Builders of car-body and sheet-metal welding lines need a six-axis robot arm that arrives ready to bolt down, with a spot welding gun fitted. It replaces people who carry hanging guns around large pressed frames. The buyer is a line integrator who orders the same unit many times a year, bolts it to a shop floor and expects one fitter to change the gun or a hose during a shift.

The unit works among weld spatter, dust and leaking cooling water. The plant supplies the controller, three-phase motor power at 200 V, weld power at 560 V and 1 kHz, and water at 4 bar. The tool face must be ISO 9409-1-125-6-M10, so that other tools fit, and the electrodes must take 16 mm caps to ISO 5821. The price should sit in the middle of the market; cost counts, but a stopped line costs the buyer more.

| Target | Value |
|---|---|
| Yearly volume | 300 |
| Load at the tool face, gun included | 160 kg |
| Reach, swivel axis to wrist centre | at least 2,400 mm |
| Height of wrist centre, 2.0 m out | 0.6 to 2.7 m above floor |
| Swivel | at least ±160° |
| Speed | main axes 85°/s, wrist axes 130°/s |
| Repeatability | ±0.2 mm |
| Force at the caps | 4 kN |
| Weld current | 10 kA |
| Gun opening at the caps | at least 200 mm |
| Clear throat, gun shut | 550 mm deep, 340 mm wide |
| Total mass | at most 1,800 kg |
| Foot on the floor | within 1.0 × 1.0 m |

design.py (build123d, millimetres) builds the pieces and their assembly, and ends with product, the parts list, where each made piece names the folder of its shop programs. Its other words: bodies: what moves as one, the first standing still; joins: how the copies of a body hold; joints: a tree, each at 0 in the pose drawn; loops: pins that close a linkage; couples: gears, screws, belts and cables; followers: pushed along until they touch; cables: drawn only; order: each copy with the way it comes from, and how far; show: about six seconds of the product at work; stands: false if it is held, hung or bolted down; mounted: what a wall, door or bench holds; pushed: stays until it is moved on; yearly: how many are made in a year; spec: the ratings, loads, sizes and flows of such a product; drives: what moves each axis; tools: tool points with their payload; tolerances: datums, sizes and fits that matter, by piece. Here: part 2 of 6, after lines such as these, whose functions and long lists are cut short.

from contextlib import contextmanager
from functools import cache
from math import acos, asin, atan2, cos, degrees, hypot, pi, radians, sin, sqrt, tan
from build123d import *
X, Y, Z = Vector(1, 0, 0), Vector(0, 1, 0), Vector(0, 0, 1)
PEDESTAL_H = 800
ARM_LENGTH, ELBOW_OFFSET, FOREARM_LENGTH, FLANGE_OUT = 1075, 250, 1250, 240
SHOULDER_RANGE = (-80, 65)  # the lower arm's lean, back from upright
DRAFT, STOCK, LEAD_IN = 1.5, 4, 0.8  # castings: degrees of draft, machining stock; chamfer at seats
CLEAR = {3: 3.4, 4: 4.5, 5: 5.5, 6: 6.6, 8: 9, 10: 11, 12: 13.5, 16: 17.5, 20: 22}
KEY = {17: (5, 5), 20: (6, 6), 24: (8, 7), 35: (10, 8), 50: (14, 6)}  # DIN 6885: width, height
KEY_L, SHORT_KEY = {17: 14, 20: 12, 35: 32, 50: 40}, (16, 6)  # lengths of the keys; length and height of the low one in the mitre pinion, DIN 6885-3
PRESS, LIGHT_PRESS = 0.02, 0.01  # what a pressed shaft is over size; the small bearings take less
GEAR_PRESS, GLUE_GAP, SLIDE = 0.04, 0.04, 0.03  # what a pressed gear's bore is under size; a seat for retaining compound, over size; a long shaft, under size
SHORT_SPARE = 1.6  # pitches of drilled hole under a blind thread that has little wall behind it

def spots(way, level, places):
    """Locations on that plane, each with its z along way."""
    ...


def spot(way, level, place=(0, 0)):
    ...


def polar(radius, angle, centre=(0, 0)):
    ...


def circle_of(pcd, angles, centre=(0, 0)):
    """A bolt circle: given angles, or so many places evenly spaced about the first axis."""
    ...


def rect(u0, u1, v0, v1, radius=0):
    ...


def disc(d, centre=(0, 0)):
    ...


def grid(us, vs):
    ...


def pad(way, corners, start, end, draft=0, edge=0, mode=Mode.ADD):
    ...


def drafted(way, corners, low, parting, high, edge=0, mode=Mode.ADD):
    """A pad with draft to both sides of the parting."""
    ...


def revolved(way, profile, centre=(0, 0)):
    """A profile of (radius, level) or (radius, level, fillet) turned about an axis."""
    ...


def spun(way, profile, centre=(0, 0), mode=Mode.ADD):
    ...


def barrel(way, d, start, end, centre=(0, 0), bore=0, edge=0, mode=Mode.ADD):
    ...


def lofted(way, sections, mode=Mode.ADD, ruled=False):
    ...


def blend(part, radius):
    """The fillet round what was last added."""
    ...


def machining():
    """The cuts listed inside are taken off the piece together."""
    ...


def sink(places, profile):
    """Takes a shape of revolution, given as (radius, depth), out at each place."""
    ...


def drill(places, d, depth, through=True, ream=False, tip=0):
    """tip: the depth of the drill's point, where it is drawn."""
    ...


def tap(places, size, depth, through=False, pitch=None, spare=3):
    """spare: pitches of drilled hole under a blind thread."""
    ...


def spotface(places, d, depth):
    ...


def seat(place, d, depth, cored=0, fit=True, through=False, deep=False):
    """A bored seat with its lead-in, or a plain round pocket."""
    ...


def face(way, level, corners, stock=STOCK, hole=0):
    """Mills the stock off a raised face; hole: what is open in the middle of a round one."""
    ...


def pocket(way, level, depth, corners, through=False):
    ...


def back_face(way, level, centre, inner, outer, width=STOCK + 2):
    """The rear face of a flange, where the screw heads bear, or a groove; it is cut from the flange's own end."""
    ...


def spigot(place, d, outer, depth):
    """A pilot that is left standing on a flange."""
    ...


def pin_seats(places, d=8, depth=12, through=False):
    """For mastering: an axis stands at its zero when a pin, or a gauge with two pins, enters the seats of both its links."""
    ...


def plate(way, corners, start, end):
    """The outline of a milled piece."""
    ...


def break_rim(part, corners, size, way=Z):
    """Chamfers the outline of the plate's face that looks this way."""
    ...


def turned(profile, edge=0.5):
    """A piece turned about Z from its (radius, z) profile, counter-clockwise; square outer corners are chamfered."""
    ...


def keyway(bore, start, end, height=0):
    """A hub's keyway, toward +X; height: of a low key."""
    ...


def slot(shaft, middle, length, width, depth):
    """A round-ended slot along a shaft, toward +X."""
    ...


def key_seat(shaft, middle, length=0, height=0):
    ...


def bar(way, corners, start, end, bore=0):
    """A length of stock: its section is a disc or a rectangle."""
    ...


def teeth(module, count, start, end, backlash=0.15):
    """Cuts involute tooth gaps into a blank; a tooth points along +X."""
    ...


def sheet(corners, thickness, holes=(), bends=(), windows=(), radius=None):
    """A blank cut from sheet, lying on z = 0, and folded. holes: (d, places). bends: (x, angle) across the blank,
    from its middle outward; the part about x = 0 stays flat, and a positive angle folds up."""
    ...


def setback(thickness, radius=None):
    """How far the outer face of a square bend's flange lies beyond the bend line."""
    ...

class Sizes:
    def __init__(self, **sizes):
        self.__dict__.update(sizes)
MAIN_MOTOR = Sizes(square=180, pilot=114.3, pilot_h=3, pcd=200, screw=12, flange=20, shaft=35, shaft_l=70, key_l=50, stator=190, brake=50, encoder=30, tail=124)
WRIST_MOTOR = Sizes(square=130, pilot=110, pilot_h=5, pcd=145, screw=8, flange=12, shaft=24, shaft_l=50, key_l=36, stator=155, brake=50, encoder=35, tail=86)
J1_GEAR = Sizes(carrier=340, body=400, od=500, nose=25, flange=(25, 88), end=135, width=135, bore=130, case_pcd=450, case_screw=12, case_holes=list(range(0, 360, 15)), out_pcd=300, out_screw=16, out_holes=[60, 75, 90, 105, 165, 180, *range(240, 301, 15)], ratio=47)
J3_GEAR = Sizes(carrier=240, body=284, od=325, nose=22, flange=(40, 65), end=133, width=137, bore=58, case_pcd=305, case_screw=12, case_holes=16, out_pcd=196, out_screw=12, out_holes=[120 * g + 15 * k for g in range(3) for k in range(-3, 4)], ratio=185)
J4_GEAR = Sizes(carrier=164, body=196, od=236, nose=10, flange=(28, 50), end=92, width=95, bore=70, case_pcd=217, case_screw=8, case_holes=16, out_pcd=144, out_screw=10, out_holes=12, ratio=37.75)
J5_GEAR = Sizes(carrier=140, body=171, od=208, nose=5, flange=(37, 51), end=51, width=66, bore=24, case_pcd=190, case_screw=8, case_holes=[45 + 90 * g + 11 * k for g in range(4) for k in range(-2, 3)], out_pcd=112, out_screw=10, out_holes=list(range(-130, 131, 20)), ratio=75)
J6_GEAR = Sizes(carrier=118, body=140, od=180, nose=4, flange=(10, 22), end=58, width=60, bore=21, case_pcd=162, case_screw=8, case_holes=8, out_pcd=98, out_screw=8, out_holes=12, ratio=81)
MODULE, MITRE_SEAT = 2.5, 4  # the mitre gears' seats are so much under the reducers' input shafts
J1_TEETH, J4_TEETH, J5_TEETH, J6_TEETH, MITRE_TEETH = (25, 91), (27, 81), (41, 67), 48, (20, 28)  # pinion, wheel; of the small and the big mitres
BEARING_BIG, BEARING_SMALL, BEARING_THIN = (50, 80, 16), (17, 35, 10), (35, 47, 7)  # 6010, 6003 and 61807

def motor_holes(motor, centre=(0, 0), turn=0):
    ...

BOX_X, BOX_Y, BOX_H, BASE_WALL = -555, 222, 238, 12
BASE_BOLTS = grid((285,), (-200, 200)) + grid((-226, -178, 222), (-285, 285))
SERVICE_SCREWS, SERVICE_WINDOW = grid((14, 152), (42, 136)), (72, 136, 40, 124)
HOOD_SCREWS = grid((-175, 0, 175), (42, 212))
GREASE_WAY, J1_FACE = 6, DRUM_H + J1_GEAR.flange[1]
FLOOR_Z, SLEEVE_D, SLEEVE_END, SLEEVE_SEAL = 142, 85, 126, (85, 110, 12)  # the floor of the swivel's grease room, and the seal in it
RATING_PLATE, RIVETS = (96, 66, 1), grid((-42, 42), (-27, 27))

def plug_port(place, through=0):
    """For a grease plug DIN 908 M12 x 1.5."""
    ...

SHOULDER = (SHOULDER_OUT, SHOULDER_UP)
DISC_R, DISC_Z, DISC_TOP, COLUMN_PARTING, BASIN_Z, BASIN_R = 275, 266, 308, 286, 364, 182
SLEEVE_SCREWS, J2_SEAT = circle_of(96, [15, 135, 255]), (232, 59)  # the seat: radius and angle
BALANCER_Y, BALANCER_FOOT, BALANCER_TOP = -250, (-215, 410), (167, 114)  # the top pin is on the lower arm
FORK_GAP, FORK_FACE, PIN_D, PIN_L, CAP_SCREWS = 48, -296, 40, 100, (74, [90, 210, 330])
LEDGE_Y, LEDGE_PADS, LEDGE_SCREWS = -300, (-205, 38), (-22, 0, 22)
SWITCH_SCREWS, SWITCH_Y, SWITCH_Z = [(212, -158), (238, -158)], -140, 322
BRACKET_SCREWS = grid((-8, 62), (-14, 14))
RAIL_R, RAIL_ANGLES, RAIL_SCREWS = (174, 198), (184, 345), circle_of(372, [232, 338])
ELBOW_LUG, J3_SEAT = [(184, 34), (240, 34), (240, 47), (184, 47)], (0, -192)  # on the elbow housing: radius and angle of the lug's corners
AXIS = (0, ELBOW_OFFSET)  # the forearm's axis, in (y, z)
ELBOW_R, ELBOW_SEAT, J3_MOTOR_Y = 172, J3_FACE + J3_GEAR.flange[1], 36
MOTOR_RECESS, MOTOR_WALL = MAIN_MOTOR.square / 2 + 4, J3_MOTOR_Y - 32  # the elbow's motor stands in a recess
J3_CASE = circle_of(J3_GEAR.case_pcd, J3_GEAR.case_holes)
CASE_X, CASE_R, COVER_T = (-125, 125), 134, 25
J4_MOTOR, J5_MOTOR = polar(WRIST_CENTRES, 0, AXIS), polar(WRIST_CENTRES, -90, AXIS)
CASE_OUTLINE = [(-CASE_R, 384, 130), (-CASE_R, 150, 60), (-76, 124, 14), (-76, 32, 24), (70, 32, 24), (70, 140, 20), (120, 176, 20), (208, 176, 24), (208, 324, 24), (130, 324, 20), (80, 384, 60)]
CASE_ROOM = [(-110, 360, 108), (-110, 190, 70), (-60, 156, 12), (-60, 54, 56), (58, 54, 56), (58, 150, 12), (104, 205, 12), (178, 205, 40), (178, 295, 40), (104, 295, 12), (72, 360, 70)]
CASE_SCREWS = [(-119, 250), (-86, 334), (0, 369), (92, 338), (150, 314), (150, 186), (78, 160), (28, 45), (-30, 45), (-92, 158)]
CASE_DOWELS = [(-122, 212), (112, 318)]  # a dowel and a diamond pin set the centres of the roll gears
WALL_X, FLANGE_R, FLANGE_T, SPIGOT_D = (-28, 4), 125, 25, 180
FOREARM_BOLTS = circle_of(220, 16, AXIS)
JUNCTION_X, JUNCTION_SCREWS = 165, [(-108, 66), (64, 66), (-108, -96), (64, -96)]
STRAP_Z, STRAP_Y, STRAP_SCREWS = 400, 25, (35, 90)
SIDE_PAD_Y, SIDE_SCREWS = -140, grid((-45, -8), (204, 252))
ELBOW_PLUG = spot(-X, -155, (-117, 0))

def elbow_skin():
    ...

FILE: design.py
@cache
def elbow_rooms():
    """Gear case, front chamber and the elbow drive's chamber."""
    with BuildPart() as gears:
        pad(X, CASE_ROOM, WALL_X[0] - STOCK, CASE_X[0] - 50)
        pad(X, [(MOTOR_WALL, 30), (90, 30), (90, MOTOR_RECESS + 10), (30, MOTOR_RECESS + 10, 10), (MOTOR_WALL, 84, 10)], 0, -MOTOR_RECESS - 7, edge=3, mode=Mode.SUBTRACT)
        barrel(X, 56, WALL_X[0] - 10, WALL_X[1] + 10, AXIS)
    with BuildPart() as front:
        spun(X, [(0, WALL_X[1]), (100, WALL_X[1], 12), (100, 80, 12), (SPIGOT_D / 2 - STOCK, 96, 6), (SPIGOT_D / 2 - STOCK, CASE_X[1] + 60), (0, CASE_X[1] + 60)], AXIS)
        pad(X, [(-88, 66, 14), (MOTOR_WALL, 66, 14), (MOTOR_WALL, 86, 14), (30, 106, 14), (52, 106, 10), (60, 220), (-96, 220)], WALL_X[1], 92)
    with BuildPart() as drive:
        r = J3_GEAR.body / 2
        spun(Y, [(0, -240), (r - STOCK, -240), (r - STOCK, -152), (r + 2, -148), (r + 2, -106, 6), (36, -98, 6), (36, 140), (0, 140)])
        pad(Y, [(-98, 38, 14), (-98, -98, 90), (42, -98, 30), (42, 38, 14)], -110, MOTOR_WALL, edge=10)
        pad(Y, [(-96, 10), (-96, 48, 20), (-60, 88, 60), (-10, 104, 14), (-10, 10)], -110, -74, edge=8)  # keeps the wall even under the gear case
    with BuildPart() as box:
        pad(X, rect(-84, MOTOR_WALL + 2, -88, 58, 14), JUNCTION_X + 50, 58, 1, edge=10)
        pad(X, rect(-40, 54, -86, 56, 14), JUNCTION_X + 50, MOTOR_RECESS + 12, 1, edge=10)
    return gears.part, front.part, drive.part, box.part


def make_elbow_housing():
    with BuildPart() as part:
        add(elbow_skin())
        add(elbow_rooms(), mode=Mode.SUBTRACT)
        with machining():
            face(-Y, ELBOW_SEAT, disc(2 * ELBOW_R + 2), hole=J3_GEAR.body - 12)
            seat(spot(-Y, ELBOW_SEAT), J3_GEAR.body + 0.06, 32, cored=J3_GEAR.body - 12)
            tap(spots(-Y, ELBOW_SEAT, J3_CASE), J3_GEAR.case_screw, 26)
            face(-Y, SIDE_PAD_Y, rect(-72, 54, 190, 284))
            tap(spots(-Y, SIDE_PAD_Y, SIDE_SCREWS), 6, 12)
            pocket(Y, J3_MOTOR_Y + STOCK, STOCK, rect(2 - MOTOR_RECESS, MOTOR_RECESS - 2, -130, MOTOR_RECESS - 2, 11))
            seat(spot(Y, J3_MOTOR_Y), MAIN_MOTOR.pilot + 0.05, 6, cored=68)
            tap(spots(Y, J3_MOTOR_Y, motor_holes(MAIN_MOTOR)), 12, 24, spare=SHORT_SPARE)
            face(-X, CASE_X[0], rect(-78, 74, 30, 196))
            face(-X, CASE_X[0], rect(-CASE_R - 2, 210, 120, 386))
            seat(spot(-X, WALL_X[0] - STOCK, AXIS), 96, STOCK, cored=52, fit=False)
            seat(spot(-X, WALL_X[0], AXIS), BEARING_BIG[1], BEARING_BIG[2], cored=52)
            seat(spot(-X, WALL_X[0] + BEARING_BIG[2], AXIS), 72, 10, cored=52, fit=False)
            tap(spots(-X, CASE_X[0], CASE_SCREWS), 8, 18)
            drill(spots(-X, CASE_X[0], CASE_DOWELS), 8 - PRESS, 14, through=False, ream=True)
            spotface([ELBOW_PLUG * Pos(0, 0, 6)], 19, 6)
            plug_port(ELBOW_PLUG, 12)
            face(X, CASE_X[1], disc(2 * CASE_R, AXIS), hole=SPIGOT_D - 12)
            seat(spot(X, CASE_X[1], AXIS), SPIGOT_D + 0.06, 12, cored=SPIGOT_D - 12)
            tap(spots(X, CASE_X[1], FOREARM_BOLTS), 10, 22)
            face(X, JUNCTION_X, rect(-186, 80, -114, 85))
            tap(spots(X, JUNCTION_X, JUNCTION_SCREWS), 6, 12)
            tap(spots(Z, STRAP_Z, [(x, STRAP_Y) for x in STRAP_SCREWS]), 8, 16)
            pin_seats([spot(Y, -150, J3_SEAT)], depth=-156 - ELBOW_SEAT, through=True)
    return part.part


TUBE_R, TUBE_WALL, NOSE_X = 80, 10, 900
J4_FACE = NOSE_X + J4_GEAR.flange[1]
STRUT_X, STRUT_Y, STRUT_Z = (318, 420, 505, 625), 44, 82
BULKHEAD_X, BULKHEAD_BORE, ROLL_SEAL = (822, 838), 60, (50, 72, 8)  # it closes the roll reducer's grease room
NOSE_PLUGS = [spot(Y, J4_GEAR.od / 2 + 3, (856, 0)), spot(Z, J4_GEAR.od / 2 + 3, (856, 0))]  # grease in and out


@cache
def forearm_skin():
    """About its own axis, with x as on the elbow housing."""
    root, nose = CASE_X[1], J4_GEAR.od / 2
    with BuildPart() as part:
        spun(X, [(0, root - 8 - STOCK), (FLANGE_R, root - 8 - STOCK), (FLANGE_R, root + FLANGE_T + 2, 3), (TUBE_R + 14, root + FLANGE_T + 4, 10), (TUBE_R, root + 75, 120),
                 (TUBE_R, NOSE_X - 135, 80), (nose, NOSE_X - 62, 30), (nose, NOSE_X + STOCK), (0, NOSE_X + STOCK)])
        for x in STRUT_X:
            pad(Z, rect(x - 22, x + 22, -STRUT_Y - 14, STRUT_Y + 14, 12), 40, STRUT_Z + STOCK, DRAFT)
            blend(part, 6)
        add([place * revolved(Z, [(0, 0), (12, 0, 2), (14, -10), (0, -10)]) for place in NOSE_PLUGS])
    return part.part


@cache
def forearm_room():
    inner, body, (rear, front) = TUBE_R - TUBE_WALL, J4_GEAR.body / 2 - STOCK, BULKHEAD_X
    with BuildPart() as part:
        spun(X, [(0, CASE_X[1] - 90), (inner, CASE_X[1] - 90), (inner, NOSE_X - 125, 60), (inner + 20, rear, 5), (BULKHEAD_BORE / 2, rear, 3), (BULKHEAD_BORE / 2, front), (body + 6, front, 8), (body + 6, NOSE_X - 28), (body, NOSE_X - 25), (body, NOSE_X + 80), (0, NOSE_X + 80)])
    return part.part


def make_forearm():
    root = CASE_X[1]
    with BuildPart() as part:
        add(forearm_skin())
        add(forearm_room(), mode=Mode.SUBTRACT)
        with machining():
            face(-X, root - 8, disc(2 * FLANGE_R + 2), hole=2 * (TUBE_R - TUBE_WALL) - 4)
            spigot(spot(-X, root - 8), SPIGOT_D, 2 * FLANGE_R + 2, 8)
            back_face(-X, root + FLANGE_T, (0, 0), 198, 2 * FLANGE_R + 2)
            drill(spots(-X, root, circle_of(220, 16)), CLEAR[10], FLANGE_T)
            face(X, NOSE_X, disc(J4_GEAR.od + 2), hole=J4_GEAR.body - 12)
            seat(spot(X, NOSE_X), J4_GEAR.body + 0.06, 28, cored=J4_GEAR.body - 12)
            seat(spot(X, BULKHEAD_X[1]), *ROLL_SEAL[1:], cored=BULKHEAD_BORE)
            for place in NOSE_PLUGS:
                plug_port(place, 22)
            pin_seats([spot(Z, J4_GEAR.od / 2, (NOSE_X - 12, 0))], 5, 8)
            tap(spots(X, NOSE_X, circle_of(J4_GEAR.case_pcd, J4_GEAR.case_holes)), J4_GEAR.case_screw, 20)
            face(Z, STRUT_Z, rect(STRUT_X[0] - 26, STRUT_X[-1] + 26, 2 - TUBE_R, TUBE_R - 2))
            tap(spots(Z, STRUT_Z, grid(STRUT_X, (-STRUT_Y, STRUT_Y))), 6, 12)
    return part.part


# ---------------------------------------------------------------- wrist
ROOT_X = J4_FACE - FOREARM_LENGTH
NECK_R, KNUCKLE_R, KNUCKLE_Y, ROOT_R, ROOT_T = 54, 78, 52, 92, 22
CHEEK_Y, RING_R, RING_Y, GEAR_CASE_Y = 55, 116, -KNUCKLE_Y - J5_GEAR.flange[1], 98
CROSS_X = MODULE * J6_TEETH  # the second cross shaft
J6_FACE = FLANGE_OUT - 22
J6_SEAT = J6_FACE - J6_GEAR.flange[1]
CARTRIDGE_Y, CARTRIDGE_SCREWS, GEAR_FLOOR = 66, (61, [90, 210, 330]), 82
SIDE_COVER = rect(-77, CROSS_X + 77, -77, 77, 77)
SIDE_COVER_SCREWS = circle_of(141, [90, 150, 210, 270]) + circle_of(141, [90, 40, -40, -90], (CROSS_X, 0))
HOUSING_PLUGS, HOUSING_SCREWS, GEAR_WAYS = grid((134,), (42, -42)), grid((168,), (-12, 12)), grid((150,), (36, -36))  # the ways lead grease on to the cross gears
KNUCKLE_PLUG, KNUCKLE_CORE, MITRE_ROOM, TRUNNION_SEAT, HUB_BEARING = spot(-Z, -KNUCKLE_R - 2, (0, 6)), 70, 75, 14, 57  # the last is measured from the bend axis
J6_SEAT_ANGLE = 60
COVER_R, COVER_Y, COVER_PLUG = 107, -137, (-32, 0)


@cache
def wrist_body_skin():
    with BuildPart() as part:
        spun(X, [(0, ROOT_X - 6 - STOCK), (ROOT_R, ROOT_X - 6 - STOCK), (ROOT_R, ROOT_X + ROOT_T + 2, 3), (NECK_R + 7, ROOT_X + ROOT_T + 4, 6), (NECK_R - 1, ROOT_X + 110, 200), (NECK_R - 3, -30), (0, -30)])
        barrel(Y, 2 * KNUCKLE_R, -KNUCKLE_Y - STOCK, KNUCKLE_Y + STOCK)
        blend(part, 12)
        pad(Z, disc(28, (0, 6)), 10 - KNUCKLE_R, KNUCKLE_PLUG.position.Z, 5, edge=2)
    return part.part


@cache
def wrist_body_room():
    with BuildPart() as part:
        spun(X, [(0, ROOT_X - 70), (42, ROOT_X - 70), (42, -94, 6), (KNUCKLE_CORE / 2, -82, 6), (KNUCKLE_CORE / 2, -22), (31, 0), (0, 0)])
        barrel(Y, KNUCKLE_CORE, -KNUCKLE_Y - 55, KNUCKLE_Y + 55)
    return part.part


def make_wrist_body():
    with BuildPart() as part:
        add(wrist_body_skin())
        add(wrist_body_room(), mode=Mode.SUBTRACT)
        with machining():
            face(-X, ROOT_X - 6, disc(2 * ROOT_R + 2), hole=80)
            seat(spot(-X, ROOT_X - 6), J4_GEAR.carrier + 0.06, 6, cored=80)
            seat(spot(-X, -96), MITRE_ROOM, 72, cored=KNUCKLE_CORE, fit=False, deep=True)
            seat(spot(-X, -96), BEARING_BIG[1], 96 - HUB_BEARING, cored=MITRE_ROOM, fit=False, deep=True)
            back_face(-X, ROOT_X + ROOT_T, (0, 0), 126, 2 * ROOT_R + 2)
            drill(spots(-X, ROOT_X, circle_of(J4_GEAR.out_pcd, J4_GEAR.out_holes)), CLEAR[10], ROOT_T)
            for way in (-Y, Y):
                face(way, KNUCKLE_Y * way.Y, disc(2 * KNUCKLE_R + 2), hole=KNUCKLE_CORE - 4)
            tap(spots(-Y, -KNUCKLE_Y, circle_of(J5_GEAR.out_pcd, J5_GEAR.out_holes)), J5_GEAR.out_screw, 18)
            seat(spot(-Y, -KNUCKLE_Y), 80.05, 6, cored=KNUCKLE_CORE)
            seat(spot(-Y, 6 - KNUCKLE_Y), MITRE_ROOM, 22, cored=KNUCKLE_CORE, fit=False)
            seat(spot(Y, KNUCKLE_Y), BEARING_BIG[1], TRUNNION_SEAT, cored=KNUCKLE_CORE)
            plug_port(KNUCKLE_PLUG)
            drill([KNUCKLE_PLUG], GREASE_WAY, KNUCKLE_R + 3 - KNUCKLE_CORE / 2)
            pin_seats([spot(Z, ROOT_R, (ROOT_X + 10, 0)), spot(Z, KNUCKLE_R, (0, 40))], 5, 8)
    return part.part


@cache
def bend_housing_skin():
    with BuildPart() as part:
        spun(X, [(0, 140), (80, 140, 6), (88, 168, 20), (92, 176, 6), (92, J6_SEAT + STOCK), (0, J6_SEAT + STOCK)])
        pad(Y, [(88, -10, 8), (88, 10, 8), (132, 72, 20), (170, 72), (170, -72), (132, -72, 20)], -70, 70)
        lofted(X, [(30, rect(-98, -CHEEK_Y, -82, 82, 7)), (110, rect(-96, -CHEEK_Y, -76, 76, 7)), (186, rect(-93, -40, -74, 74, 7))], ruled=True)
        spun(Y, [(0, -CHEEK_Y), (RING_R, -CHEEK_Y, 6), (RING_R, RING_Y - STOCK), (0, RING_Y - STOCK)])
        pad(Y, SIDE_COVER, GEAR_CASE_Y + STOCK, CHEEK_Y, edge=5)
        drafted(Z, rect(150, 182, -102, -80, 4), -22, 0, 22, edge=3)
        blend(part, 4)
    return part.part


@cache
def bend_housing_rooms():
    with BuildPart() as ring:
        barrel(Y, J5_GEAR.body - 2 * STOCK, RING_Y - 50, -CHEEK_Y + 20)
    with BuildPart() as nose:
        barrel(X, J6_GEAR.body - 2 * STOCK, J6_SEAT + 60, J6_FACE - J6_GEAR.width + 2, edge=3)
        pad(X, rect(-52, 26, -48, 48, 20), J6_SEAT, CROSS_X + 6, edge=6)
        barrel(Y, 42, GEAR_CASE_Y + 50, -48, (CROSS_X, 0), edge=8)
    return ring.part, nose.part


def make_bend_housing():
    with BuildPart() as part:
        add(bend_housing_skin())
        add(bend_housing_rooms(), mode=Mode.SUBTRACT)
        with machining():
            face(-Y, RING_Y, disc(2 * RING_R + 2), hole=J5_GEAR.body - 12)
            seat(spot(-Y, RING_Y), J5_GEAR.od + 1.5, 14, cored=J5_GEAR.body - 16, fit=False)
            seat(spot(-Y, RING_Y + 14), J5_GEAR.body + 0.06, -CHEEK_Y - RING_Y - 14, cored=J5_GEAR.body - 12, through=True)
            tap(spots(-Y, RING_Y + 14, circle_of(J5_GEAR.case_pcd, J5_GEAR.case_holes)), J5_GEAR.case_screw, 18)
            spotface(spots(-Y, -96, HOUSING_PLUGS), 22, 5)
            for place in spots(-Y, -91, HOUSING_PLUGS):
                plug_port(place)
            drill(spots(-Y, -91, HOUSING_PLUGS), GREASE_WAY, 52)
            tap(spots(-Y, -102, HOUSING_SCREWS), 6, 12)
            face(Y, GEAR_CASE_Y, rect(-79, CROSS_X + 79, -79, 79))
            pocket(Y, GEAR_CASE_Y, GEAR_CASE_Y - GEAR_FLOOR, rect(-65, CROSS_X + 65, -65, 65, 65))
            for x, depth in ((0, CARTRIDGE_Y - CHEEK_Y), (CROSS_X, CARTRIDGE_Y - 30)):
                seat(spot(Y, GEAR_FLOOR, (x, 0)), 76, GEAR_FLOOR - CARTRIDGE_Y, fit=False)
                seat(spot(Y, CARTRIDGE_Y, (x, 0)), BEARING_BIG[0] + 0.04, depth, cored=40 * bool(x), through=not x)
                tap(spots(Y, CARTRIDGE_Y, circle_of(*CARTRIDGE_SCREWS, (x, 0))), 5, CARTRIDGE_Y - CHEEK_Y if x == 0 else 12, through=x == 0)
            seat(spot(Y, 30, (CROSS_X, 0)), 47, 22, cored=40, fit=False)
            drill(spots(Y, GEAR_FLOOR, GEAR_WAYS), GREASE_WAY, 61)
            pin_seats([spot(Z, 77, (0, 68)), Rot(J6_SEAT_ANGLE - 90, 0, 0) * spot(Z, 92, (J6_SEAT - 8, 0))], 5, 6)
            tap(spots(Y, GEAR_CASE_Y, SIDE_COVER_SCREWS), 5, 10)
            face(X, J6_SEAT, disc(186), hole=J6_GEAR.body - 12)
            seat(spot(X, J6_SEAT), J6_GEAR.body + 0.06, J6_GEAR.width - J6_GEAR.flange[1] + 1, cored=40)
            tap(spots(X, J6_SEAT, circle_of(J6_GEAR.case_pcd, J6_GEAR.case_holes)), J6_GEAR.case_screw, 16)
    return part.part


def cover_recess(middle):
    return [(*polar(r, middle + a), 8.4) for r, a in ((86, -27), (118, -27), (124, 0), (118, 27), (86, 27), (85, 14), (85, -14))]


@cache
def wrist_cover_skin():
    """About Z, with the face that seats on z = 0."""
    height = RING_Y - COVER_Y
    with BuildPart() as part:
        spun(Z, [(0, height - 10), (74, height - 10, 4), (76, -STOCK), (COVER_R + 1, -STOCK), (COVER_R, height - 3, 6), (70, height, 100), (0, height)])
    return part.part


def make_wrist_cover():
    height = RING_Y - COVER_Y
    with BuildPart() as part:
        add(wrist_cover_skin())
        with machining():
            face(-Z, 0, disc(2 * COVER_R + 4), hole=148)
            for middle in (45, 135, 225, 315):
                pocket(Z, height, 11, cover_recess(middle))
            drill(spots(Z, height - 11, circle_of(J5_GEAR.case_pcd, J5_GEAR.case_holes)), CLEAR[8], height - 11)
            spotface(spots(Z, height, [(0, 93), (0, -93)]), 16, 9)
            spotface([spot(Z, height, COVER_PLUG)], 20, 1)
            plug_port(spot(Z, height - 1, COVER_PLUG), 9)
    return part.part


# ---------------------------------------------------------------- pedestal, MAG welded
TOP_PLATE, FLOOR_PLATE, PLATE_T, SHELL, SHELL_T, GUSSET_T, GUSSET_PITCH = 670, 900, 30, 590, 10, 12, 500
SHELL_H, SHELL_R = PEDESTAL_H - 2 * PLATE_T, 16
PLATE_R, PLATE_EDGE = 30, 2  # the chamfer takes the flame-cut edge off
SEAT_STOCK = 5  # milled off the top plate after welding
ANCHORS = grid((-390, 390), (-390, 0, 390)) + grid((0,), (-390, 390))


def square(side, radius=0):
    return rect(-side / 2, side / 2, -side / 2, side / 2, radius)


def make_floor_plate():
    with BuildPart() as part:
        sheet(square(FLOOR_PLATE, PLATE_R), PLATE_T, holes=[(440, [(0, 0)])])
        break_rim(part, square(FLOOR_PLATE, PLATE_R), PLATE_EDGE)
        drill(spots(Z, PLATE_T, ANCHORS), CLEAR[20], PLATE_T)
    return part.part


def make_top_plate():
    """The base's seat is faced, and its holes over the seam are tapped, once the pedestal is welded."""
    with BuildPart() as part:
        sheet(square(TOP_PLATE, PLATE_R), PLATE_T + SEAT_STOCK, holes=[(260, [(0, 0)])])
        face(Z, PLATE_T, square(TOP_PLATE + 2), SEAT_STOCK)
        for way in (Z, -Z):
            break_rim(part, square(TOP_PLATE, PLATE_R), PLATE_EDGE, way)
        tap(spots(Z, PLATE_T, BASE_BOLTS), 20, PLATE_T, through=True)
    return part.part


@cache
def make_shell():
    bend = SHELL / 2 - setback(SHELL_T, SHELL_R)
    with BuildPart() as part:
        sheet(rect(-2 * bend, 2 * bend, -SHELL_H / 2, SHELL_H / 2), SHELL_T, bends=[(bend, 90), (-bend, 90)], radius=SHELL_R)
    return part.part


@cache
def make_gusset():
    with BuildPart() as part:
        sheet([(0, 0), (135, 0), (135, 18), (18, 215), (0, 215)], GUSSET_T)
    return part.part


# ---------------------------------------------------------------- gears and shafts
SET_SCREW, J1_WHEEL_Z, WHEEL_SCREWS = 6, 302, circle_of(105, 6)
PINION_X, J4_WHEEL_X, J6_SHAFT_X = -141, -97, -177  # where the pieces begin, behind the forearm
MITRE_SMALL, MITRE_BIG = (40, 14, 36), (70, 28, 46)  # pitch diameter; front and rear face from the apex
HUB_Z, STEADY_BUSH = (36.5, 54, 110), (17, 21, 20)  # the pinion's hub from the apex: front end, collar, rear end
NEEDLE_BEARING = (BEARING_SMALL[0], 23, 12)  # HK 1712 in the hub's front end, behind the small mitre gear
J4_TUBE, J5_TUBE = (50, 38), (35, 21)
SPACER_L, CROSS_GEAR_Y, CROSS_GEAR_L, END_RECESS = 80, 70, 25.5, 8
THRUST_BEARING, END_FLOAT = (35, 52, 4), 0.2  # between the roll wheel and the bend wheel
HEAT_FLOAT = 1  # behind the bend tube's front bearing, whose outer ring slides as the aluminium forearm grows
BEND_WHEEL_L = J4_WHEEL_X - PINION_X - THRUST_BEARING[2] - END_FLOAT
PINIONS = {"swivel": (J1_TEETH[0], 35, 54, 36, 28), "roll": (J4_TEETH[0], 24, 44, 42, 26), "bend": (J5_TEETH[0], 24, 44, 18, 20)}  # teeth, bore, hub, hub's length, face


def tip_r(count):
    return MODULE * (count + 2) / 2


def set_screw_spot(hub):
    return spot(Y, hub / 2, (0, 9))


def pinion(count, bore, hub, hub_l, width):
    """A motor's pinion, keyed and held by a set screw; the hub's end is z = 0."""
    with BuildPart() as part:
        turned([(bore / 2, 0), (hub / 2, 0), (hub / 2, hub_l), (tip_r(count), hub_l), (tip_r(count), hub_l + width), (bore / 2, hub_l + width)])
        teeth(MODULE, count, hub_l, hub_l + width)
        keyway(bore, 0, hub_l + width)
        tap([set_screw_spot(hub)], SET_SCREW, (hub - bore) / 2 + 0.6, through=True)
    return part.part


def make_swivel_pinion():
    return pinion(*PINIONS["swivel"])


def make_roll_pinion():
    return pinion(*PINIONS["roll"])


def make_bend_pinion():
    return pinion(*PINIONS["bend"])


def make_swivel_wheel():
    bore, pilot, tip = SLEEVE_D / 2 + 2, J1_GEAR.bore / 2, tip_r(J1_TEETH[1])
    with BuildPart() as part:
        turned([(bore, 3), (pilot, 3), (pilot, 0), (tip, 0), (tip, 24), (bore, 24)])
        teeth(MODULE, J1_TEETH[1], 0, 24)
        drill(spots(Z, 24, WHEEL_SCREWS), CLEAR[8], 21)
    return part.part


def make_roll_wheel():
    bore, tip, length = (J4_TUBE[0] - GEAR_PRESS) / 2, tip_r(J4_TEETH[1]), WALL_X[0] - J4_WHEEL_X
    with BuildPart() as part:
        turned([(bore, 0), (tip, 0), (tip, 22), (36, 22), (36, length - 3), (30.5, length - 3), (30.5, length), (bore, length)])
        teeth(MODULE, J4_TEETH[1], 0, 22)
        keyway(J4_TUBE[0], 0, length)
    return part.part

def make_bend_wheel():
    bore, tip, journal, seated = J5_TUBE[0] / 2, tip_r(J5_TEETH[1]), (BEARING_BIG[0] + LIGHT_PRESS) / 2, BEARING_BIG[2]
    with BuildPart() as part:
        turned([(bore, 0), (journal, 0), (journal, seated), (30, seated), (30, 20), (tip, 20), (tip, BEND_WHEEL_L), (bore, BEND_WHEEL_L)])
        teeth(MODULE, J5_TEETH[1], 20, BEND_WHEEL_L)
        keyway(J5_TUBE[0], 0, BEND_WHEEL_L)
    return part.part


@cache
def make_cross_gear():
    """It slides on its shaft, and the end screw clamps it against the bearing."""
    bore, tip, top = BEARING_SMALL[0] / 2 + 0.015, tip_r(J6_TEETH), CROSS_GEAR_L
    with BuildPart() as part:
        turned([(bore, 0), (10.5, 0), (10.5, 1), (14, 1), (14, top - 15), (17, top - 12), (tip, top - 12), (tip, top), (13, top), (13, top - END_RECESS), (bore, top - END_RECESS)])
        teeth(MODULE, J6_TEETH, top - 12, top)
        keyway(BEARING_SMALL[0], 0, top)
    return part.part


# Long shafts, with z as x on the elbow housing: diameter, bore, from, to, middles of the keys
ROLL_TUBE = (*J4_TUBE, J4_WHEEL_X, NOSE_X, (-68, NOSE_X - 28))
BEND_TUBE = (*J5_TUBE, PINION_X, FOREARM_LENGTH - HUB_BEARING - BEARING_SMALL[2] - 1, (-121, FOREARM_LENGTH - 92))
FLANGE_SHAFT = (BEARING_SMALL[0], 0, J6_SHAFT_X, FOREARM_LENGTH - MITRE_SMALL[1], (-165, FOREARM_LENGTH - 25))
CROSS_KEYS, CROSS_BEARINGS, BUSHES_AT, SHAFT_LEAD = (25, 79), (36, 60), (290, 740), 1.5  # the lead finds the steady bushes
NEEDLE_TRACK = (FOREARM_LENGTH - HUB_Z[0] - NEEDLE_BEARING[2] - 2, FOREARM_LENGTH - HUB_Z[0] + 2)  # the flange's shaft is hardened where the needles run


def long_shaft(d, bore, start, end, keys, over=-SLIDE, lead=0):
    with BuildPart() as part:
        bar(Z, disc(d + over), start, end, bore)
        if lead:
            chamfer(part.edges().filter_by(GeomType.CIRCLE), lead)
        for middle in keys:
            key_seat(d, middle)
    return part.part


def make_roll_tube():
    return long_shaft(*ROLL_TUBE, over=PRESS)


def make_bend_tube():
    return long_shaft(*BEND_TUBE)


def make_flange_shaft():
    return long_shaft(*FLANGE_SHAFT, lead=SHAFT_LEAD)


def make_pinion_hub():
    """Carries the mitre pinion and the front bearings of the flange's shaft; the keyed bend tube slides in."""
    (front, collar, rear), spigot_r, journal = HUB_Z, (J5_TUBE[0] + PRESS) / 2, (BEARING_BIG[0] + LIGHT_PRESS) / 2
    cup, socket = (NEEDLE_BEARING[1] - PRESS) / 2, (BEARING_SMALL[1] + GLUE_GAP) / 2
    neck, shoulder = NEEDLE_BEARING[1] / 2 - 1, front + NEEDLE_BEARING[2] + END_FLOAT
    with BuildPart() as part:
        turned([(cup, front), (spigot_r, front), (spigot_r, collar), (29, collar), (29, HUB_BEARING), (journal, HUB_BEARING), (journal, rear), (socket, rear), (socket, HUB_BEARING), (15, HUB_BEARING), (15, HUB_BEARING - 1), (neck, HUB_BEARING - 1), (neck, shoulder), (cup, shoulder)])
        key_seat(J5_TUBE[0], (front + collar) / 2, *SHORT_KEY)
        slot(2 * journal, rear - 12, 48, KEY[J5_TUBE[0]][0] + 0.04, 9)
    return part.part


def make_bearing_spacer():
    """Takes the mitre pinion's thrust from its bearing to the roll reducer; its ends are ground to length."""
    with BuildPart() as part:
        bar(Z, disc(BEARING_BIG[1] - 0.2), ROOT_X + END_FLOAT, -HUB_BEARING - BEARING_BIG[2], 73)
    return part.part


@cache
def make_cross_shaft():
    """With z as y on the bend housing."""
    r, low, high, end = (BEARING_SMALL[0] + LIGHT_PRESS) / 2, CROSS_BEARINGS[0] + BEARING_SMALL[2], CROSS_BEARINGS[1], CROSS_GEAR_Y + CROSS_GEAR_L - END_RECESS - 0.5
    with BuildPart() as part:
        turned([(0, MITRE_SMALL[1]), (r, MITRE_SMALL[1]), (r, low), (11, low), (11, high), (r, high), (r, end), (0, end)])
        for middle in CROSS_KEYS:
            key_seat(BEARING_SMALL[0], middle)
        tap([spot(Z, end)], 6, 13)
    return part.part


@cache
def make_cartridge():
    """Carries a cross shaft; the rear one is also the far trunnion of the bend axis."""
    bore, r, low, lip, top = (BEARING_SMALL[1] - LIGHT_PRESS) / 2, (BEARING_BIG[0] + PRESS) / 2, CROSS_BEARINGS[0], CROSS_BEARINGS[1] + BEARING_SMALL[2], CARTRIDGE_Y + 6
    with BuildPart() as part:
        turned([(bore, low), (r, low), (r, CARTRIDGE_Y), (37, CARTRIDGE_Y), (37, top), (15, top), (15, lip), (bore, lip)])
        drill(spots(Z, top, [(u, -v) for u, v in circle_of(*CARTRIDGE_SCREWS)]), CLEAR[5], 6)
    return part.part


FLANGE_D, FLANGE_PILOT, TOOL_SCREWS, TOOL_DOWEL, FLANGE_H = 160, 80, circle_of(125, 6), (62.5, 0), 25  # ISO 9409-1-125-6-M10


def make_tool_flange():
    seat_r, r, pilot = J6_GEAR.carrier / 2 + 0.02, FLANGE_D / 2 - 0.02, FLANGE_PILOT / 2
    with BuildPart() as part:
        turned([(20, 3), (seat_r, 3), (seat_r, 0), (72, 0), (72, 10), (r, 10), (r, FLANGE_H), (pilot, FLANGE_H), (pilot, FLANGE_H - 8), (20, FLANGE_H - 8)])
        with machining():
            screws = circle_of(J6_GEAR.out_pcd, J6_GEAR.out_holes)
            spotface(spots(Z, FLANGE_H, screws), 14, 9)
            drill(spots(Z, FLANGE_H - 9, screws), CLEAR[8], FLANGE_H - 12)
            tap(spots(Z, FLANGE_H, TOOL_SCREWS), 10, 15.5)
            drill(spots(Z, FLANGE_H, [TOOL_DOWEL]), 10, 12, through=False, ream=True)
            pin_seats([Rot(0, 0, J6_SEAT_ANGLE) * spot(X, 72, (0, 5))], 5, 6)
    return part.part


def make_cable_sleeve():
    r, bore = SLEEVE_D / 2, SLEEVE_D / 2 - 3
    with BuildPart() as part:
        turned([(bore, SLEEVE_END - BASIN_Z), (r, SLEEVE_END - BASIN_Z), (r, 0), (r + 11, 0), (r + 11, 5), (bore, 5)], edge=1)
        drill(spots(Z, 5, SLEEVE_SCREWS), CLEAR[5], 5)
    return part.part


COVER_X = CASE_X[0] - COVER_T
CASE_PLUGS = spots(-X, COVER_X, [(40, 336), (-84, 290)])  # grease in and out


def make_gear_cover():
    with BuildPart() as part:
        plate(X, CASE_OUTLINE, COVER_X, CASE_X[0])
        with machining():
            seat(spot(X, CASE_X[0], AXIS), BEARING_BIG[1], BEARING_BIG[2])
            seat(spot(X, CASE_X[0] - BEARING_BIG[2], AXIS), 70, COVER_T - BEARING_BIG[2], fit=False, through=True)
            for centre in (J4_MOTOR, J5_MOTOR):
                seat(spot(X, CASE_X[0], centre), WRIST_MOTOR.pilot + 0.05, COVER_T, through=True)
            seat(spot(-X, COVER_X, AXIS), WRIST_MOTOR.pilot + 0.05, 4, cored=68)
            spotface(spots(-X, COVER_X, CASE_SCREWS), 15, 9)
            drill(spots(-X, COVER_X + 9, CASE_SCREWS), CLEAR[8], COVER_T - 9)
            drill(spots(X, CASE_X[0], CASE_DOWELS), 8, 14, through=False, ream=True)
            tap(spots(-X, COVER_X, [p for centre in (AXIS, J4_MOTOR, J5_MOTOR) for p in motor_holes(WRIST_MOTOR, centre)]), WRIST_MOTOR.screw, COVER_T, through=True)
            for place in CASE_PLUGS:
                plug_port(place, COVER_T)
    return part.part


def make_motor_spacer():
    with BuildPart() as part:
        bar(Z, square(WRIST_MOTOR.square), -SPACER_L, 3)
        with machining():
            spigot(spot(Z, 3), WRIST_MOTOR.pilot - 0.06, 186, 3)
            seat(spot(Z, 3), 96, 43, fit=False)
            seat(spot(-Z, -SPACER_L), 96, 41, fit=False)
            seat(spot(-Z, -SPACER_L), WRIST_MOTOR.pilot + 0.05, 6, cored=94)
            drill(spots(Z, 0, motor_holes(WRIST_MOTOR)), CLEAR[8], SPACER_L)
    return part.part


def make_side_cover():
    with BuildPart() as part:
        sheet(SIDE_COVER, 4, holes=[(CLEAR[5], SIDE_COVER_SCREWS)])
    return part.part


# ---------------------------------------------------------------- balancer
EYE_R, EYE_W, EYE_SEAT, EYE_FLANGE = 50, 46, 96, 135
EYE_BORE, ROLLER_W = 68, 38  # sealed roller bearing SL04 5008, greased through its inner ring
PIN_SCREWS, CAP_T, CAP_BOSS = circle_of(24, [30, 150, 270]), 8, 14


@cache
def eye_skin():
    """The pin lies along Y, the spring along Z."""
    with BuildPart() as part:
        drafted(Y, disc(2 * EYE_R), -EYE_W / 2 - STOCK, 0, EYE_W / 2 + STOCK)
        spun(Z, [(0, 30), (21, 30), (21, 66, 12), (52, 104, 14), (55, EYE_FLANGE + STOCK), (0, EYE_FLANGE + STOCK)])
    return part.part


@cache
def eye_rooms():
    with BuildPart() as cup:
        spun(Z, [(0, EYE_SEAT + STOCK), (27, EYE_SEAT + STOCK, 4), (34, EYE_FLANGE + 40), (0, EYE_FLANGE + 40)])
    with BuildPart() as bore:
        barrel(Y, EYE_BORE - 2 * STOCK, -55, 55)
    return cup.part, bore.part


@cache
def make_balancer_eye():
    with BuildPart() as part:
        add(eye_skin())
        add(eye_rooms(), mode=Mode.SUBTRACT)
        with machining():
            for way in (Y, -Y):
                face(way, way.Y * EYE_W / 2, disc(2 * EYE_R + 4))
            seat(spot(Y, EYE_W / 2), EYE_BORE - 2 * PRESS, (EYE_W + ROLLER_W) / 2, cored=EYE_BORE - 2 * STOCK - 2)
            seat(spot(-Y, -EYE_W / 2), EYE_BORE - 6, (EYE_W - ROLLER_W) / 2, cored=EYE_BORE - 2 * STOCK - 2, fit=False, through=True)
            face(Z, EYE_FLANGE, disc(114), hole=56)
            spotface(spots(Z, EYE_SEAT + STOCK + 1, [(0, 0)]), 44, STOCK + 1)
            tap(spots(Z, EYE_SEAT, [(0, 0)]), 24, 30)
    return part.part


@cache
def make_balancer_pin():
    r = PIN_D / 2 - 0.01
    with BuildPart() as part:
        turned([(0, -PIN_L), (r, -PIN_L), (r, 0), (0, 0)], edge=1)
        with machining():
            tap(spots(Z, 0, PIN_SCREWS), 8, 14)
            drill([spot(Z, 0)], 5, BALANCER_Y - FORK_FACE + 3, through=False)  # grease way
            drill([spot(-X, -r, (0, FORK_FACE - BALANCER_Y))], 4, r, through=False)
    return part.part


@cache
def make_pin_cap():
    with BuildPart() as part:
        turned([(0, 0), (48, 0), (48, CAP_T), (23, CAP_T), (23, CAP_BOSS), (0, CAP_BOSS)], edge=1)
        with machining():
            drill(spots(Z, CAP_T, circle_of(*CAP_SCREWS)), CLEAR[8], CAP_T)
            drill(spots(Z, CAP_BOSS, PIN_SCREWS), CLEAR[8], CAP_BOSS)
            tap([spot(Z, CAP_BOSS)], 6, CAP_BOSS, through=True)
    return part.part


# ---------------------------------------------------------------- plates and brackets
def around(centre, places):
    return [(centre[0] + u, centre[1] + v) for u, v in places]


def hole_box(centre, width, height, radius=4):
    return rect(centre[0] - width / 2, centre[0] + width / 2, centre[1] - height / 2, centre[1] + height / 2, radius)


BRACKET_T, PANEL_T = 6, 4
ENTRY_SLOT, ENTRY_WINDOW, ENTRY_SCREWS, ENTRY_AT, ENTRY_OUT, ENTRY_H = (28, 56), (34, 62), [(0, -37), (0, 37)], (104, 82), 238, 14  # cable entry frames; their collars line the windows
SOCKET_10B, SOCKET_16B = [Sizes(slot=(35, length), screws=grid((-16, 16), (-pitch / 2, pitch / 2)), flange=pitch + 10) for length, pitch in ((65, 83), (86, 103))]  # heavy-duty connectors
CLAMP_SCREWS, CLAMP_H, GLAND_H, CONDUIT_D, HARNESS_D = 16, 60, 38, 66, 50  # the screws' distance from the middle
BASE_SOCKETS, BOARD_AT, BATTERY_AT, EARTH_AT = grid([54 * k - 158 for k in range(5)], (127,)), (111, 150), (160, 127), (118, 80)
BASE_CONNECTORS = [("Motor connector", SOCKET_16B)] * 3 + [("Wrist connector", SOCKET_16B), ("Connector", SOCKET_10B)]
BOARD_SIZE, BOARD_SCREWS, BATTERY_SCREWS = (70, 50), grid((-30, 30), (-20, 20)), [(0, -40), (0, 40)]
STANDOFFS = [(v, u) for u, v in BOARD_SCREWS]  # the board stands upright
JUNCTION_SOCKET, HOOD_TOP, HOOD_L, SERVICE_BACK = (-60, 8), 232, 190, -22


def make_service_plate():
    with BuildPart() as part:
        sheet(rect(-8, 174, 28, 160, 5), BRACKET_T, holes=[(CLEAR[6], SERVICE_SCREWS)], windows=[hole_box(ENTRY_AT, *ENTRY_WINDOW)])
        tap(spots(Z, BRACKET_T, around(ENTRY_AT, ENTRY_SCREWS)), 5, BRACKET_T, through=True)
    return part.part


def make_service_bracket():
    """The foot lies on the service plate, with x = 0 at its screws."""
    t, back, length = BRACKET_T, SERVICE_BACK, 292
    bend = back + setback(t)
    out = lambda distance: bend + setback(t) - distance
    entry = (out(ENTRY_OUT), ENTRY_AT[1] + 18)
    with BuildPart() as part:
        sheet(rect(out(length), 16, 30, 182, 5), t, bends=[(bend, 90)], windows=[hole_box(entry, *ENTRY_WINDOW)],
              holes=[(24, [(out(72), 156), (out(72), 102), (out(122), 150)]), (CLEAR[6], grid((out(272), out(30)), (58, 166)))])
        drill(spots(Z, t, [(0, z) for _, z in SERVICE_SCREWS[:2]]), CLEAR[6], t)
        tap(spots(X, back + t, around((entry[1], ENTRY_OUT), [(v, u) for u, v in ENTRY_SCREWS])), 5, t, through=True)
    return part.part


def make_connector_plate():
    """Its wings are the sides of the hood."""
    t = PANEL_T
    bend = BOX_Y - setback(t)
    tip = bend + HOOD_L - setback(t)
    sockets = [(at, size) for at, (_, size) in zip(BASE_SOCKETS, BASE_CONNECTORS)]
    half = [(205, 30, 4), (205, 118), (bend + 10, 118), (tip - 26, 172, 6), (tip, HOOD_TOP, 3)]
    with BuildPart() as part:
        sheet(half + [(-c[0], *c[1:]) for c in half[::-1]], t, bends=[(bend, 90), (-bend, 90)], holes=[(CLEAR[6], HOOD_SCREWS + [EARTH_AT])], windows=[hole_box(at, *size.slot) for at, size in sockets])
        with machining():
            tap(spots(Z, t, [p for at, size in sockets for p in around(at, size.screws)] + around(BATTERY_AT, BATTERY_SCREWS)), 4, t, through=True)
            tap(spots(Z, t, around(BOARD_AT, STANDOFFS)), 3, t, through=True)
    return part.part


def make_hood_lid():
    """The flange lies on the connector plate, with x = 0 at its screws."""
    t = 3
    bend = HOOD_TOP + t - HOOD_SCREWS[1][1] - setback(t)
    tip = bend + HOOD_L - 4 - setback(t)
    half = [(-12, 205, 3), (bend + 12, 205), (bend + 12, BOX_Y, 2), (tip, BOX_Y, 5)]
    with BuildPart() as part:
        sheet([(u, -v, *r) for u, v, *r in half] + half[::-1], t, bends=[(bend, 90)], holes=[(CLEAR[6], [(0, y) for y, _ in HOOD_SCREWS[1::2]])])
    return part.part


def make_battery_board():
    with BuildPart() as part:
        pad(Z, hole_box((0, 0), *BOARD_SIZE, 2), 0, 1.6)
        sink(spots(Z, 1.6, BOARD_SCREWS), [(1.6, 0), (1.6, 1.6)])
    return part.part


def make_junction_plate():
    with BuildPart() as part:
        sheet(rect(-122, 76, -108, 80, 5), PANEL_T, holes=[(CLEAR[6], JUNCTION_SCREWS), (4, grid((0, 24, 48), (-72, -44, -16, 12, 40)) + grid((-84, -60, -36), (-72,)))], windows=[hole_box(JUNCTION_SOCKET, *SOCKET_10B.slot)])
        tap(spots(Z, PANEL_T, around(JUNCTION_SOCKET, SOCKET_10B.screws)), 4, PANEL_T, through=True)
    return part.part


GUARD_SCREWS, GUARD_GAP = (40, 150), 15  # from the motor's face


def make_motor_guard():
    """Over the shoulder's motor, with z pointing down and y away from the motor's face."""
    t, half = PANEL_T, 108
    bend = half - setback(t)
    with BuildPart() as part:
        sheet(rect(-bend - 27, bend + 27, 8, 250, 4), t, bends=[(bend, 90), (-bend, 90)], holes=[(CLEAR[8], grid((0,), GUARD_SCREWS))])
    return part.part


SWITCH_ANGLE, SWITCH_HOLES, SWITCH_FOOT, SWITCH_T = 243, (242, 272), (225, SWITCH_SCREWS[0][1]), 5
ROLLER_ANGLE, ROLLER_D, DOG_RISE, DOG_RAMP = 257, 16, 8, 4  # the switch is set to trip at half the rise, half a degree beyond the range
DOG_ANGLES = (ROLLER_ANGLE - SHOULDER_RANGE[1] + 1, ROLLER_ANGLE - SHOULDER_RANGE[0] - 1)


def make_dog_rail():
    (inner, outer), (start, end), (low, high) = RAIL_R, RAIL_ANGLES, DOG_ANGLES
    with BuildPart() as part:
        with BuildSketch(mode=Mode.PRIVATE) as arc:
            Circle(outer + DOG_RISE)
            Circle(inner, mode=Mode.SUBTRACT)
            Polygon((0, 0), *[polar(2 * outer, a) for a in (start, (2 * start + end) / 3, (start + 2 * end) / 3, end)], align=None, mode=Mode.INTERSECT)
            with BuildLine():
                track = ThreePointArc(*[polar(outer, a) for a in (low, (low + high) / 2, high)])
                Polyline(track @ 1, polar(outer + DOG_RISE, high + DOG_RAMP), *[polar(2 * outer, a) for a in (high, (low + high) / 2, low)], polar(outer + DOG_RISE, low - DOG_RAMP), track @ 0)
            make_face(mode=Mode.SUBTRACT)
        sheet(arc.face(), 8, holes=[(CLEAR[6], RAIL_SCREWS + circle_of(inner + outer, [a for a in range(start + 6, end - 8, 6) if abs(a - 232) > 4]))])
    return part.part


def make_switch_bracket():
    """On its foot; x points to the column's middle plane."""
    t = SWITCH_T
    bend = SWITCH_Y - SWITCH_FOOT[1] - setback(t)
    up = lambda x, z: (bend + z - SWITCH_Z - setback(t), SWITCH_FOOT[0] - x)
    with BuildPart() as part:
        sheet([(-12, -24, 4), (*up(249, 400), 10), (*up(222, 438), 8), (*up(186, 438), 8), (*up(168, 392), 8), (bend + 20, 24), (-12, 24, 4)], t, bends=[(bend, 90)],
              holes=[(CLEAR[5], [up(*polar(r, SWITCH_ANGLE, SHOULDER)) for r in SWITCH_HOLES])])
        drill(spots(Z, t, [(0, SWITCH_FOOT[0] - x) for x, _ in SWITCH_SCREWS]), CLEAR[6], t)
    return part.part


SHELF_UP, SHELF_ALONG, SHELF_CLAMPS = 64, -72, (54, 140)  # the clamps' distances from the pad: harness, conduit
ARM_CLAMPS, ARM_BRACKETS = (46, 132), [(-25, -163), (-90, 157)]  # for each pad: the face that carries the clamps, and how far along the arm they stand


def clamp_holes(bend, back, distances, along):
    return [(bend + back * (d + side * CLAMP_SCREWS - setback(BRACKET_T)), along) for d in distances for side in (-1, 1)]


def make_rear_bracket():
    """On the column's ledge; x points up."""
    bend = SHELF_UP - setback(BRACKET_T)
    tip = bend + SHELF_CLAMPS[1] + 22
    with BuildPart() as part:
        sheet([(-18, -38, 5), (20, -38, 10), (bend - 14, -94, 5), (tip, -94, 6), (tip, -50, 6), (bend + 24, 38, 10), (-18, 38, 5)], BRACKET_T, bends=[(bend, 90)],
              holes=[(CLEAR[10], [(0, v) for v in LEDGE_SCREWS]), (CLEAR[8], clamp_holes(bend, 1, SHELF_CLAMPS, SHELF_ALONG))])
    return part.part


def arm_bracket(leg, along):
    """On a pad of the lower arm, with the arm's x and its z from the pad's middle."""
    bend, way = leg - BRACKET_T + setback(BRACKET_T), 1 if along > 0 else -1
    tip = bend - ARM_CLAMPS[1] - 22
    corners = [(80, -32 * way, 6), (80, 32 * way, 20), (bend + 40, along + 20 * way, 10), (tip, along + 20 * way, 6), (tip, along - 20 * way, 6), (bend - 60, along - 24 * way, 8), (bend - 14, along - 60 * way), (bend + 9, along - 60 * way), (max(-20, bend + 9), -32 * way, 4)]
    with BuildPart() as part:
        sheet(corners[::way], BRACKET_T, bends=[(bend, 90)], holes=[(CLEAR[8], BRACKET_SCREWS + clamp_holes(bend, -1, ARM_CLAMPS, along))])
    return part.part


def make_lower_bracket():
    return arm_bracket(*ARM_BRACKETS[0])


def make_upper_bracket():
    return arm_bracket(*ARM_BRACKETS[1])


GLAND_AT, STRAP_CLAMP_X, STRAP_T, TRAY_Z, TRAY_T, STRUT_T, STRUT_TOP_Y = (-180, 200), -670, 12, 432, 4, 3, 62
HOLDER_X, HOLDER_FEET, RETRACTOR_H, RETRACTOR_D = (-90, 565), 74, 80, 124
TRAY_SCREWS, RETRACTOR_SCREWS = grid(STRUT_X, (-STRUT_TOP_Y, STRUT_TOP_Y)), grid(HOLDER_X, (STRAP_Y - HOLDER_FEET, STRAP_Y + HOLDER_FEET))


def make_elbow_bracket():
    x, z = GLAND_AT
    with BuildPart() as part:
        sheet([(x - 20, z - 34, 5), (x + 20, z - 34, 10), (-80, 192), (8, 192, 5), (8, 268, 5), (-62, 268, 10), (x - 20, z + 34, 5)], BRACKET_T, holes=[(CLEAR[6], SIDE_SCREWS), (CLEAR[8], [(x, z - CLAMP_SCREWS), (x, z + CLAMP_SCREWS)])])
    return part.part


def make_strap():
    with BuildPart() as part:
        bar(X, rect(-25, 25, 0, STRAP_T), STRAP_CLAMP_X - 36, 110)
        drill(spots(Z, STRAP_T, grid(STRAP_SCREWS, (0,)) + grid((STRAP_CLAMP_X,), (-CLAMP_SCREWS, CLAMP_SCREWS))), CLEAR[8], STRAP_T)
    return part.part


@cache
def make_strut():
    """A channel on its web; x points up from the web's middle, z toward the forearm's middle plane."""
    t, half, web = STRUT_T, (TRAY_Z - ELBOW_OFFSET - STRUT_Z) / 2, TUBE_R - 4
    bend = half - setback(t)
    with BuildPart() as part:
        sheet(rect(-bend - 42 + setback(t), bend + 24 - setback(t), -20, 20, 3), t, bends=[(bend, 90), (-bend, 90)], holes=[(CLEAR[6], [(-bend - web + STRUT_Y + setback(t), 0), (bend + web - STRUT_TOP_Y - setback(t), 0)])])
    return part.part


def make_tray():
    with BuildPart() as part:
        sheet(rect(-130, 655, -TUBE_R + 4, 112, 6), TRAY_T, holes=[(CLEAR[6], TRAY_SCREWS + RETRACTOR_SCREWS), (CLEAR[8], grid(STRAP_SCREWS, (STRAP_Y,)))], windows=[hole_box((200, STRAP_Y), 120, 70, 20)])
    return part.part

# ---------------------------------------------------------------- welding gun: x along the flange's axis, z toward the motor
HINGE, TRUNNION, LEVER_PIN, GUN_STROKE = (423, -213), (687, 78), (261, 2), 15  # the lever's pin is measured from the hinge
SIDE_Y, SIDE_T, SIDE_X = 80, 15, 254
SIDE_OUTLINE = [(SIDE_X, -273, 3), (464, -273, 22), (548, -128, 120), (593, -83, 120), (723, -19, 14), (728, 137, 26), (560, 224, 60), (528, 245, 40), (420, 251, 200), (286, 239, 24), (278, 163, 20), (SIDE_X, 140, 10)]
SIDE_WINDOWS, SIDE_SPARES = [(78, (367, 114)), (80, (504, 101)), (98, (347, -100))], grid((336,), (192, 32))
ADAPTER_X, ADAPTER_Z, ADAPTER_SCREWS, ADAPTER_DOWELS = (228, 277), (-93, 117), grid((266,), (94, 26, -80)), grid((266,), (70, -56))
FITTED, SLEEVE = 12.2, (20, 90)  # holes for the arms' bolts; the insulating sleeves, pressed through an arm into both its neighbours, are its dowels
TRANSFORMER_SCREWS, ARM_BOLTS, TIE_BOLTS = grid((393,), (213, 19)), grid((272, 330), (-190, -236)), grid((365,), (-190, -260))
HINGE_SCREWS, TRUNNION_SCREWS = circle_of(32, [90, 210, 330]), circle_of(35, [60, 180, 300])
BLOCK_DOWELS, SIDE_HOLES, GUN_RATING = grid((301,), (-190, -236)), [(346, 20), (352, 212)], (455, 192)
BLOCK_HOLE, BLOCK_SCREW = (281, -286), spot(-X, SIDE_X, (-12, -286))
BLOCK_X, BLOCK_Z, SHIELD_SCREWS = (SIDE_X, 378), (-296, -168), grid((275, 355), (-54, 54))
POST_AT, POST_TOP, FITTING_AT, FITTING_SCREWS, POST_SCREWS, POST_CLAMP_Z = (252, -38), 430, (25, 378), circle_of(76, 4), (341, 364), (330, 375)
POST_D, POST_SOCKET = 25, 30
POST_SCREW = spot(-X, ADAPTER_X[0], (POST_AT[1], ADAPTER_Z[1] - POST_SOCKET / 2))
# From here on the sizes of the arms and levers are taken from the hinge, with the gun shut.
ARM_T, INSULATOR_T, LEVER_T, WASHER_PLATE_T, LEVER_BOTTOM, HINGE_D = 50, 3, 20, 4, -92, 45
LEVER_Y = ARM_T / 2 + INSULATOR_T
LEVER_BOLTS, LEVER_SHIELD_X, TERMINAL_SCREWS = grid((121, 181), (17, -73)), (140, 162), grid((151,), (-13, 13))
THROAT, TIP_X, REACH, SHANK_D, SHANK = 843, -6, 222, 36, (40, 112)
CAP_L, CAP_SEAT, CAP_GRIP, CAP_TAPER = 20, 12, 8, 0.1  # ISO 5821, 16 x 20
HOLDER_D, HOLDER_BORE, SEAT_END = 38, 8, REACH - CAP_L + CAP_GRIP  # the holder's tube
HOLDER_BEND = 62  # the tightest that copper tube takes
SPIGOT, O_RING, WATER_TUBE = (22, 14), (17, 3), (5, 4)  # on the shank's end: diameter, length
HEAD_TOP, WATER_PORTS, TUBE_SEAT, PORT_Y = 174, (163, 139), (146, 156), 15  # the water head above the shank; its ports for feed and return
BAR_X, BAR_WEB, BAR_T, BAR_TOP, BAR_SCREWS = (300, 400), 340, 10, -55, (-13, 13)  # the bus bar's screws, on the arm and on the transformer
TERMINAL_T, SHUNT_SCREWS, SHUNT_OUT = 22, grid((0,), BAR_SCREWS), (-44, 11)  # SHUNT_OUT: where the foils leave a shunt's end
FIXED_ARM = Sizes(side=-1, top=48, end=-803, edge=-290, pin_holes=[(-218, -763), (-276, -768)], holes=[(-166, -162), (-229, -197)] + [(-253, -263 - 74 * k) for k in range(6)],
                  outline=[(-183, 48, 3), (-183, -126, 24), (-297, -157, 40), (-309, -514, 300), (-294, -732, 200), (-290, -803, 3), (-202, -803, 3), (-199, -236, 24), (-79, -183, 26), (-79, 48, 3)])
MOVING_ARM = Sizes(side=1, top=38, end=-792, edge=267, pin_holes=[(196, -752)], holes=[(162, -144), (225, -179)] + [(234, -250 - 74 * k) for k in range(6)],
                   outline=[(106, 38, 3), (104, -182, 26), (185, -213, 24), (182, -792, 3), (267, -792, 3), (291, -523, 300), (288, -140, 26), (208, -115, 16), (208, 38, 3)])


@cache
def make_side_plate():
    with BuildPart() as part:
        sheet(SIDE_OUTLINE, SIDE_T, holes=[(d, [at]) for d, at in SIDE_WINDOWS] + [(CLEAR[10], TRANSFORMER_SCREWS + TIE_BOLTS)])
        with machining():
            drill(spots(Z, SIDE_T, ARM_BOLTS), FITTED, SIDE_T)
            drill(spots(Z, SIDE_T, ADAPTER_DOWELS + BLOCK_DOWELS), 8 - PRESS, SIDE_T, ream=True)
            drill(spots(Z, SIDE_T, [HINGE]), 18, SIDE_T, ream=True)
            drill(spots(Z, SIDE_T, [TRUNNION]), 20, SIDE_T, ream=True)
            drill(spots(Z, SIDE_T, ADAPTER_SCREWS), CLEAR[8], SIDE_T)
            drill(spots(Z, SIDE_T, around(HINGE, HINGE_SCREWS)), CLEAR[6], SIDE_T)
            tap(spots(Z, SIDE_T, around(TRUNNION, TRUNNION_SCREWS)), 6, SIDE_T, through=True)
            tap(spots(Z, SIDE_T, SIDE_SPARES), 6, SIDE_T, through=True)
            drill(spots(Z, SIDE_T, SIDE_HOLES), 5, SIDE_T)
            drill(spots(Z, SIDE_T, around(GUN_RATING, [(v, u) for u, v in RIVETS])), 3, 7, through=False)
    return part.part


def make_adapter():
    (rear, front), (low, high), outer = ADAPTER_X, ADAPTER_Z, SIDE_Y + SIDE_T
    with BuildPart() as part:
        bar(Z, rect(rear, front, -outer, outer), low, high)
        with machining():
            seat(spot(-X, rear), FLANGE_D + 0.08, FLANGE_OUT - rear)
            for sign in (-1, 1):
                pocket(X, front, front - SIDE_X, rect(*sorted((sign * SIDE_Y, sign * (SIDE_Y + 30))), low - 16, high + 16, 12))
                tap(spots(sign * Y, sign * SIDE_Y, ADAPTER_SCREWS), 8, 17, spare=SHORT_SPARE)  # they end short of the holes for the flange's screws
                drill(spots(sign * Y, sign * SIDE_Y, ADAPTER_DOWELS), 8, 14, through=False, ream=True)
            drill(spots(X, front, [(u, v) for u, v in TOOL_SCREWS]), CLEAR[10], front - FLANGE_OUT)
            drill(spots(-X, FLANGE_OUT, [TOOL_DOWEL]), 10, 14, through=False, ream=True)
            drill(spots(Z, high, [POST_AT]), POST_D + 0.1, POST_SOCKET, through=False)
            drill([POST_SCREW], CLEAR[8], POST_AT[0] - rear - 8)
    return part.part
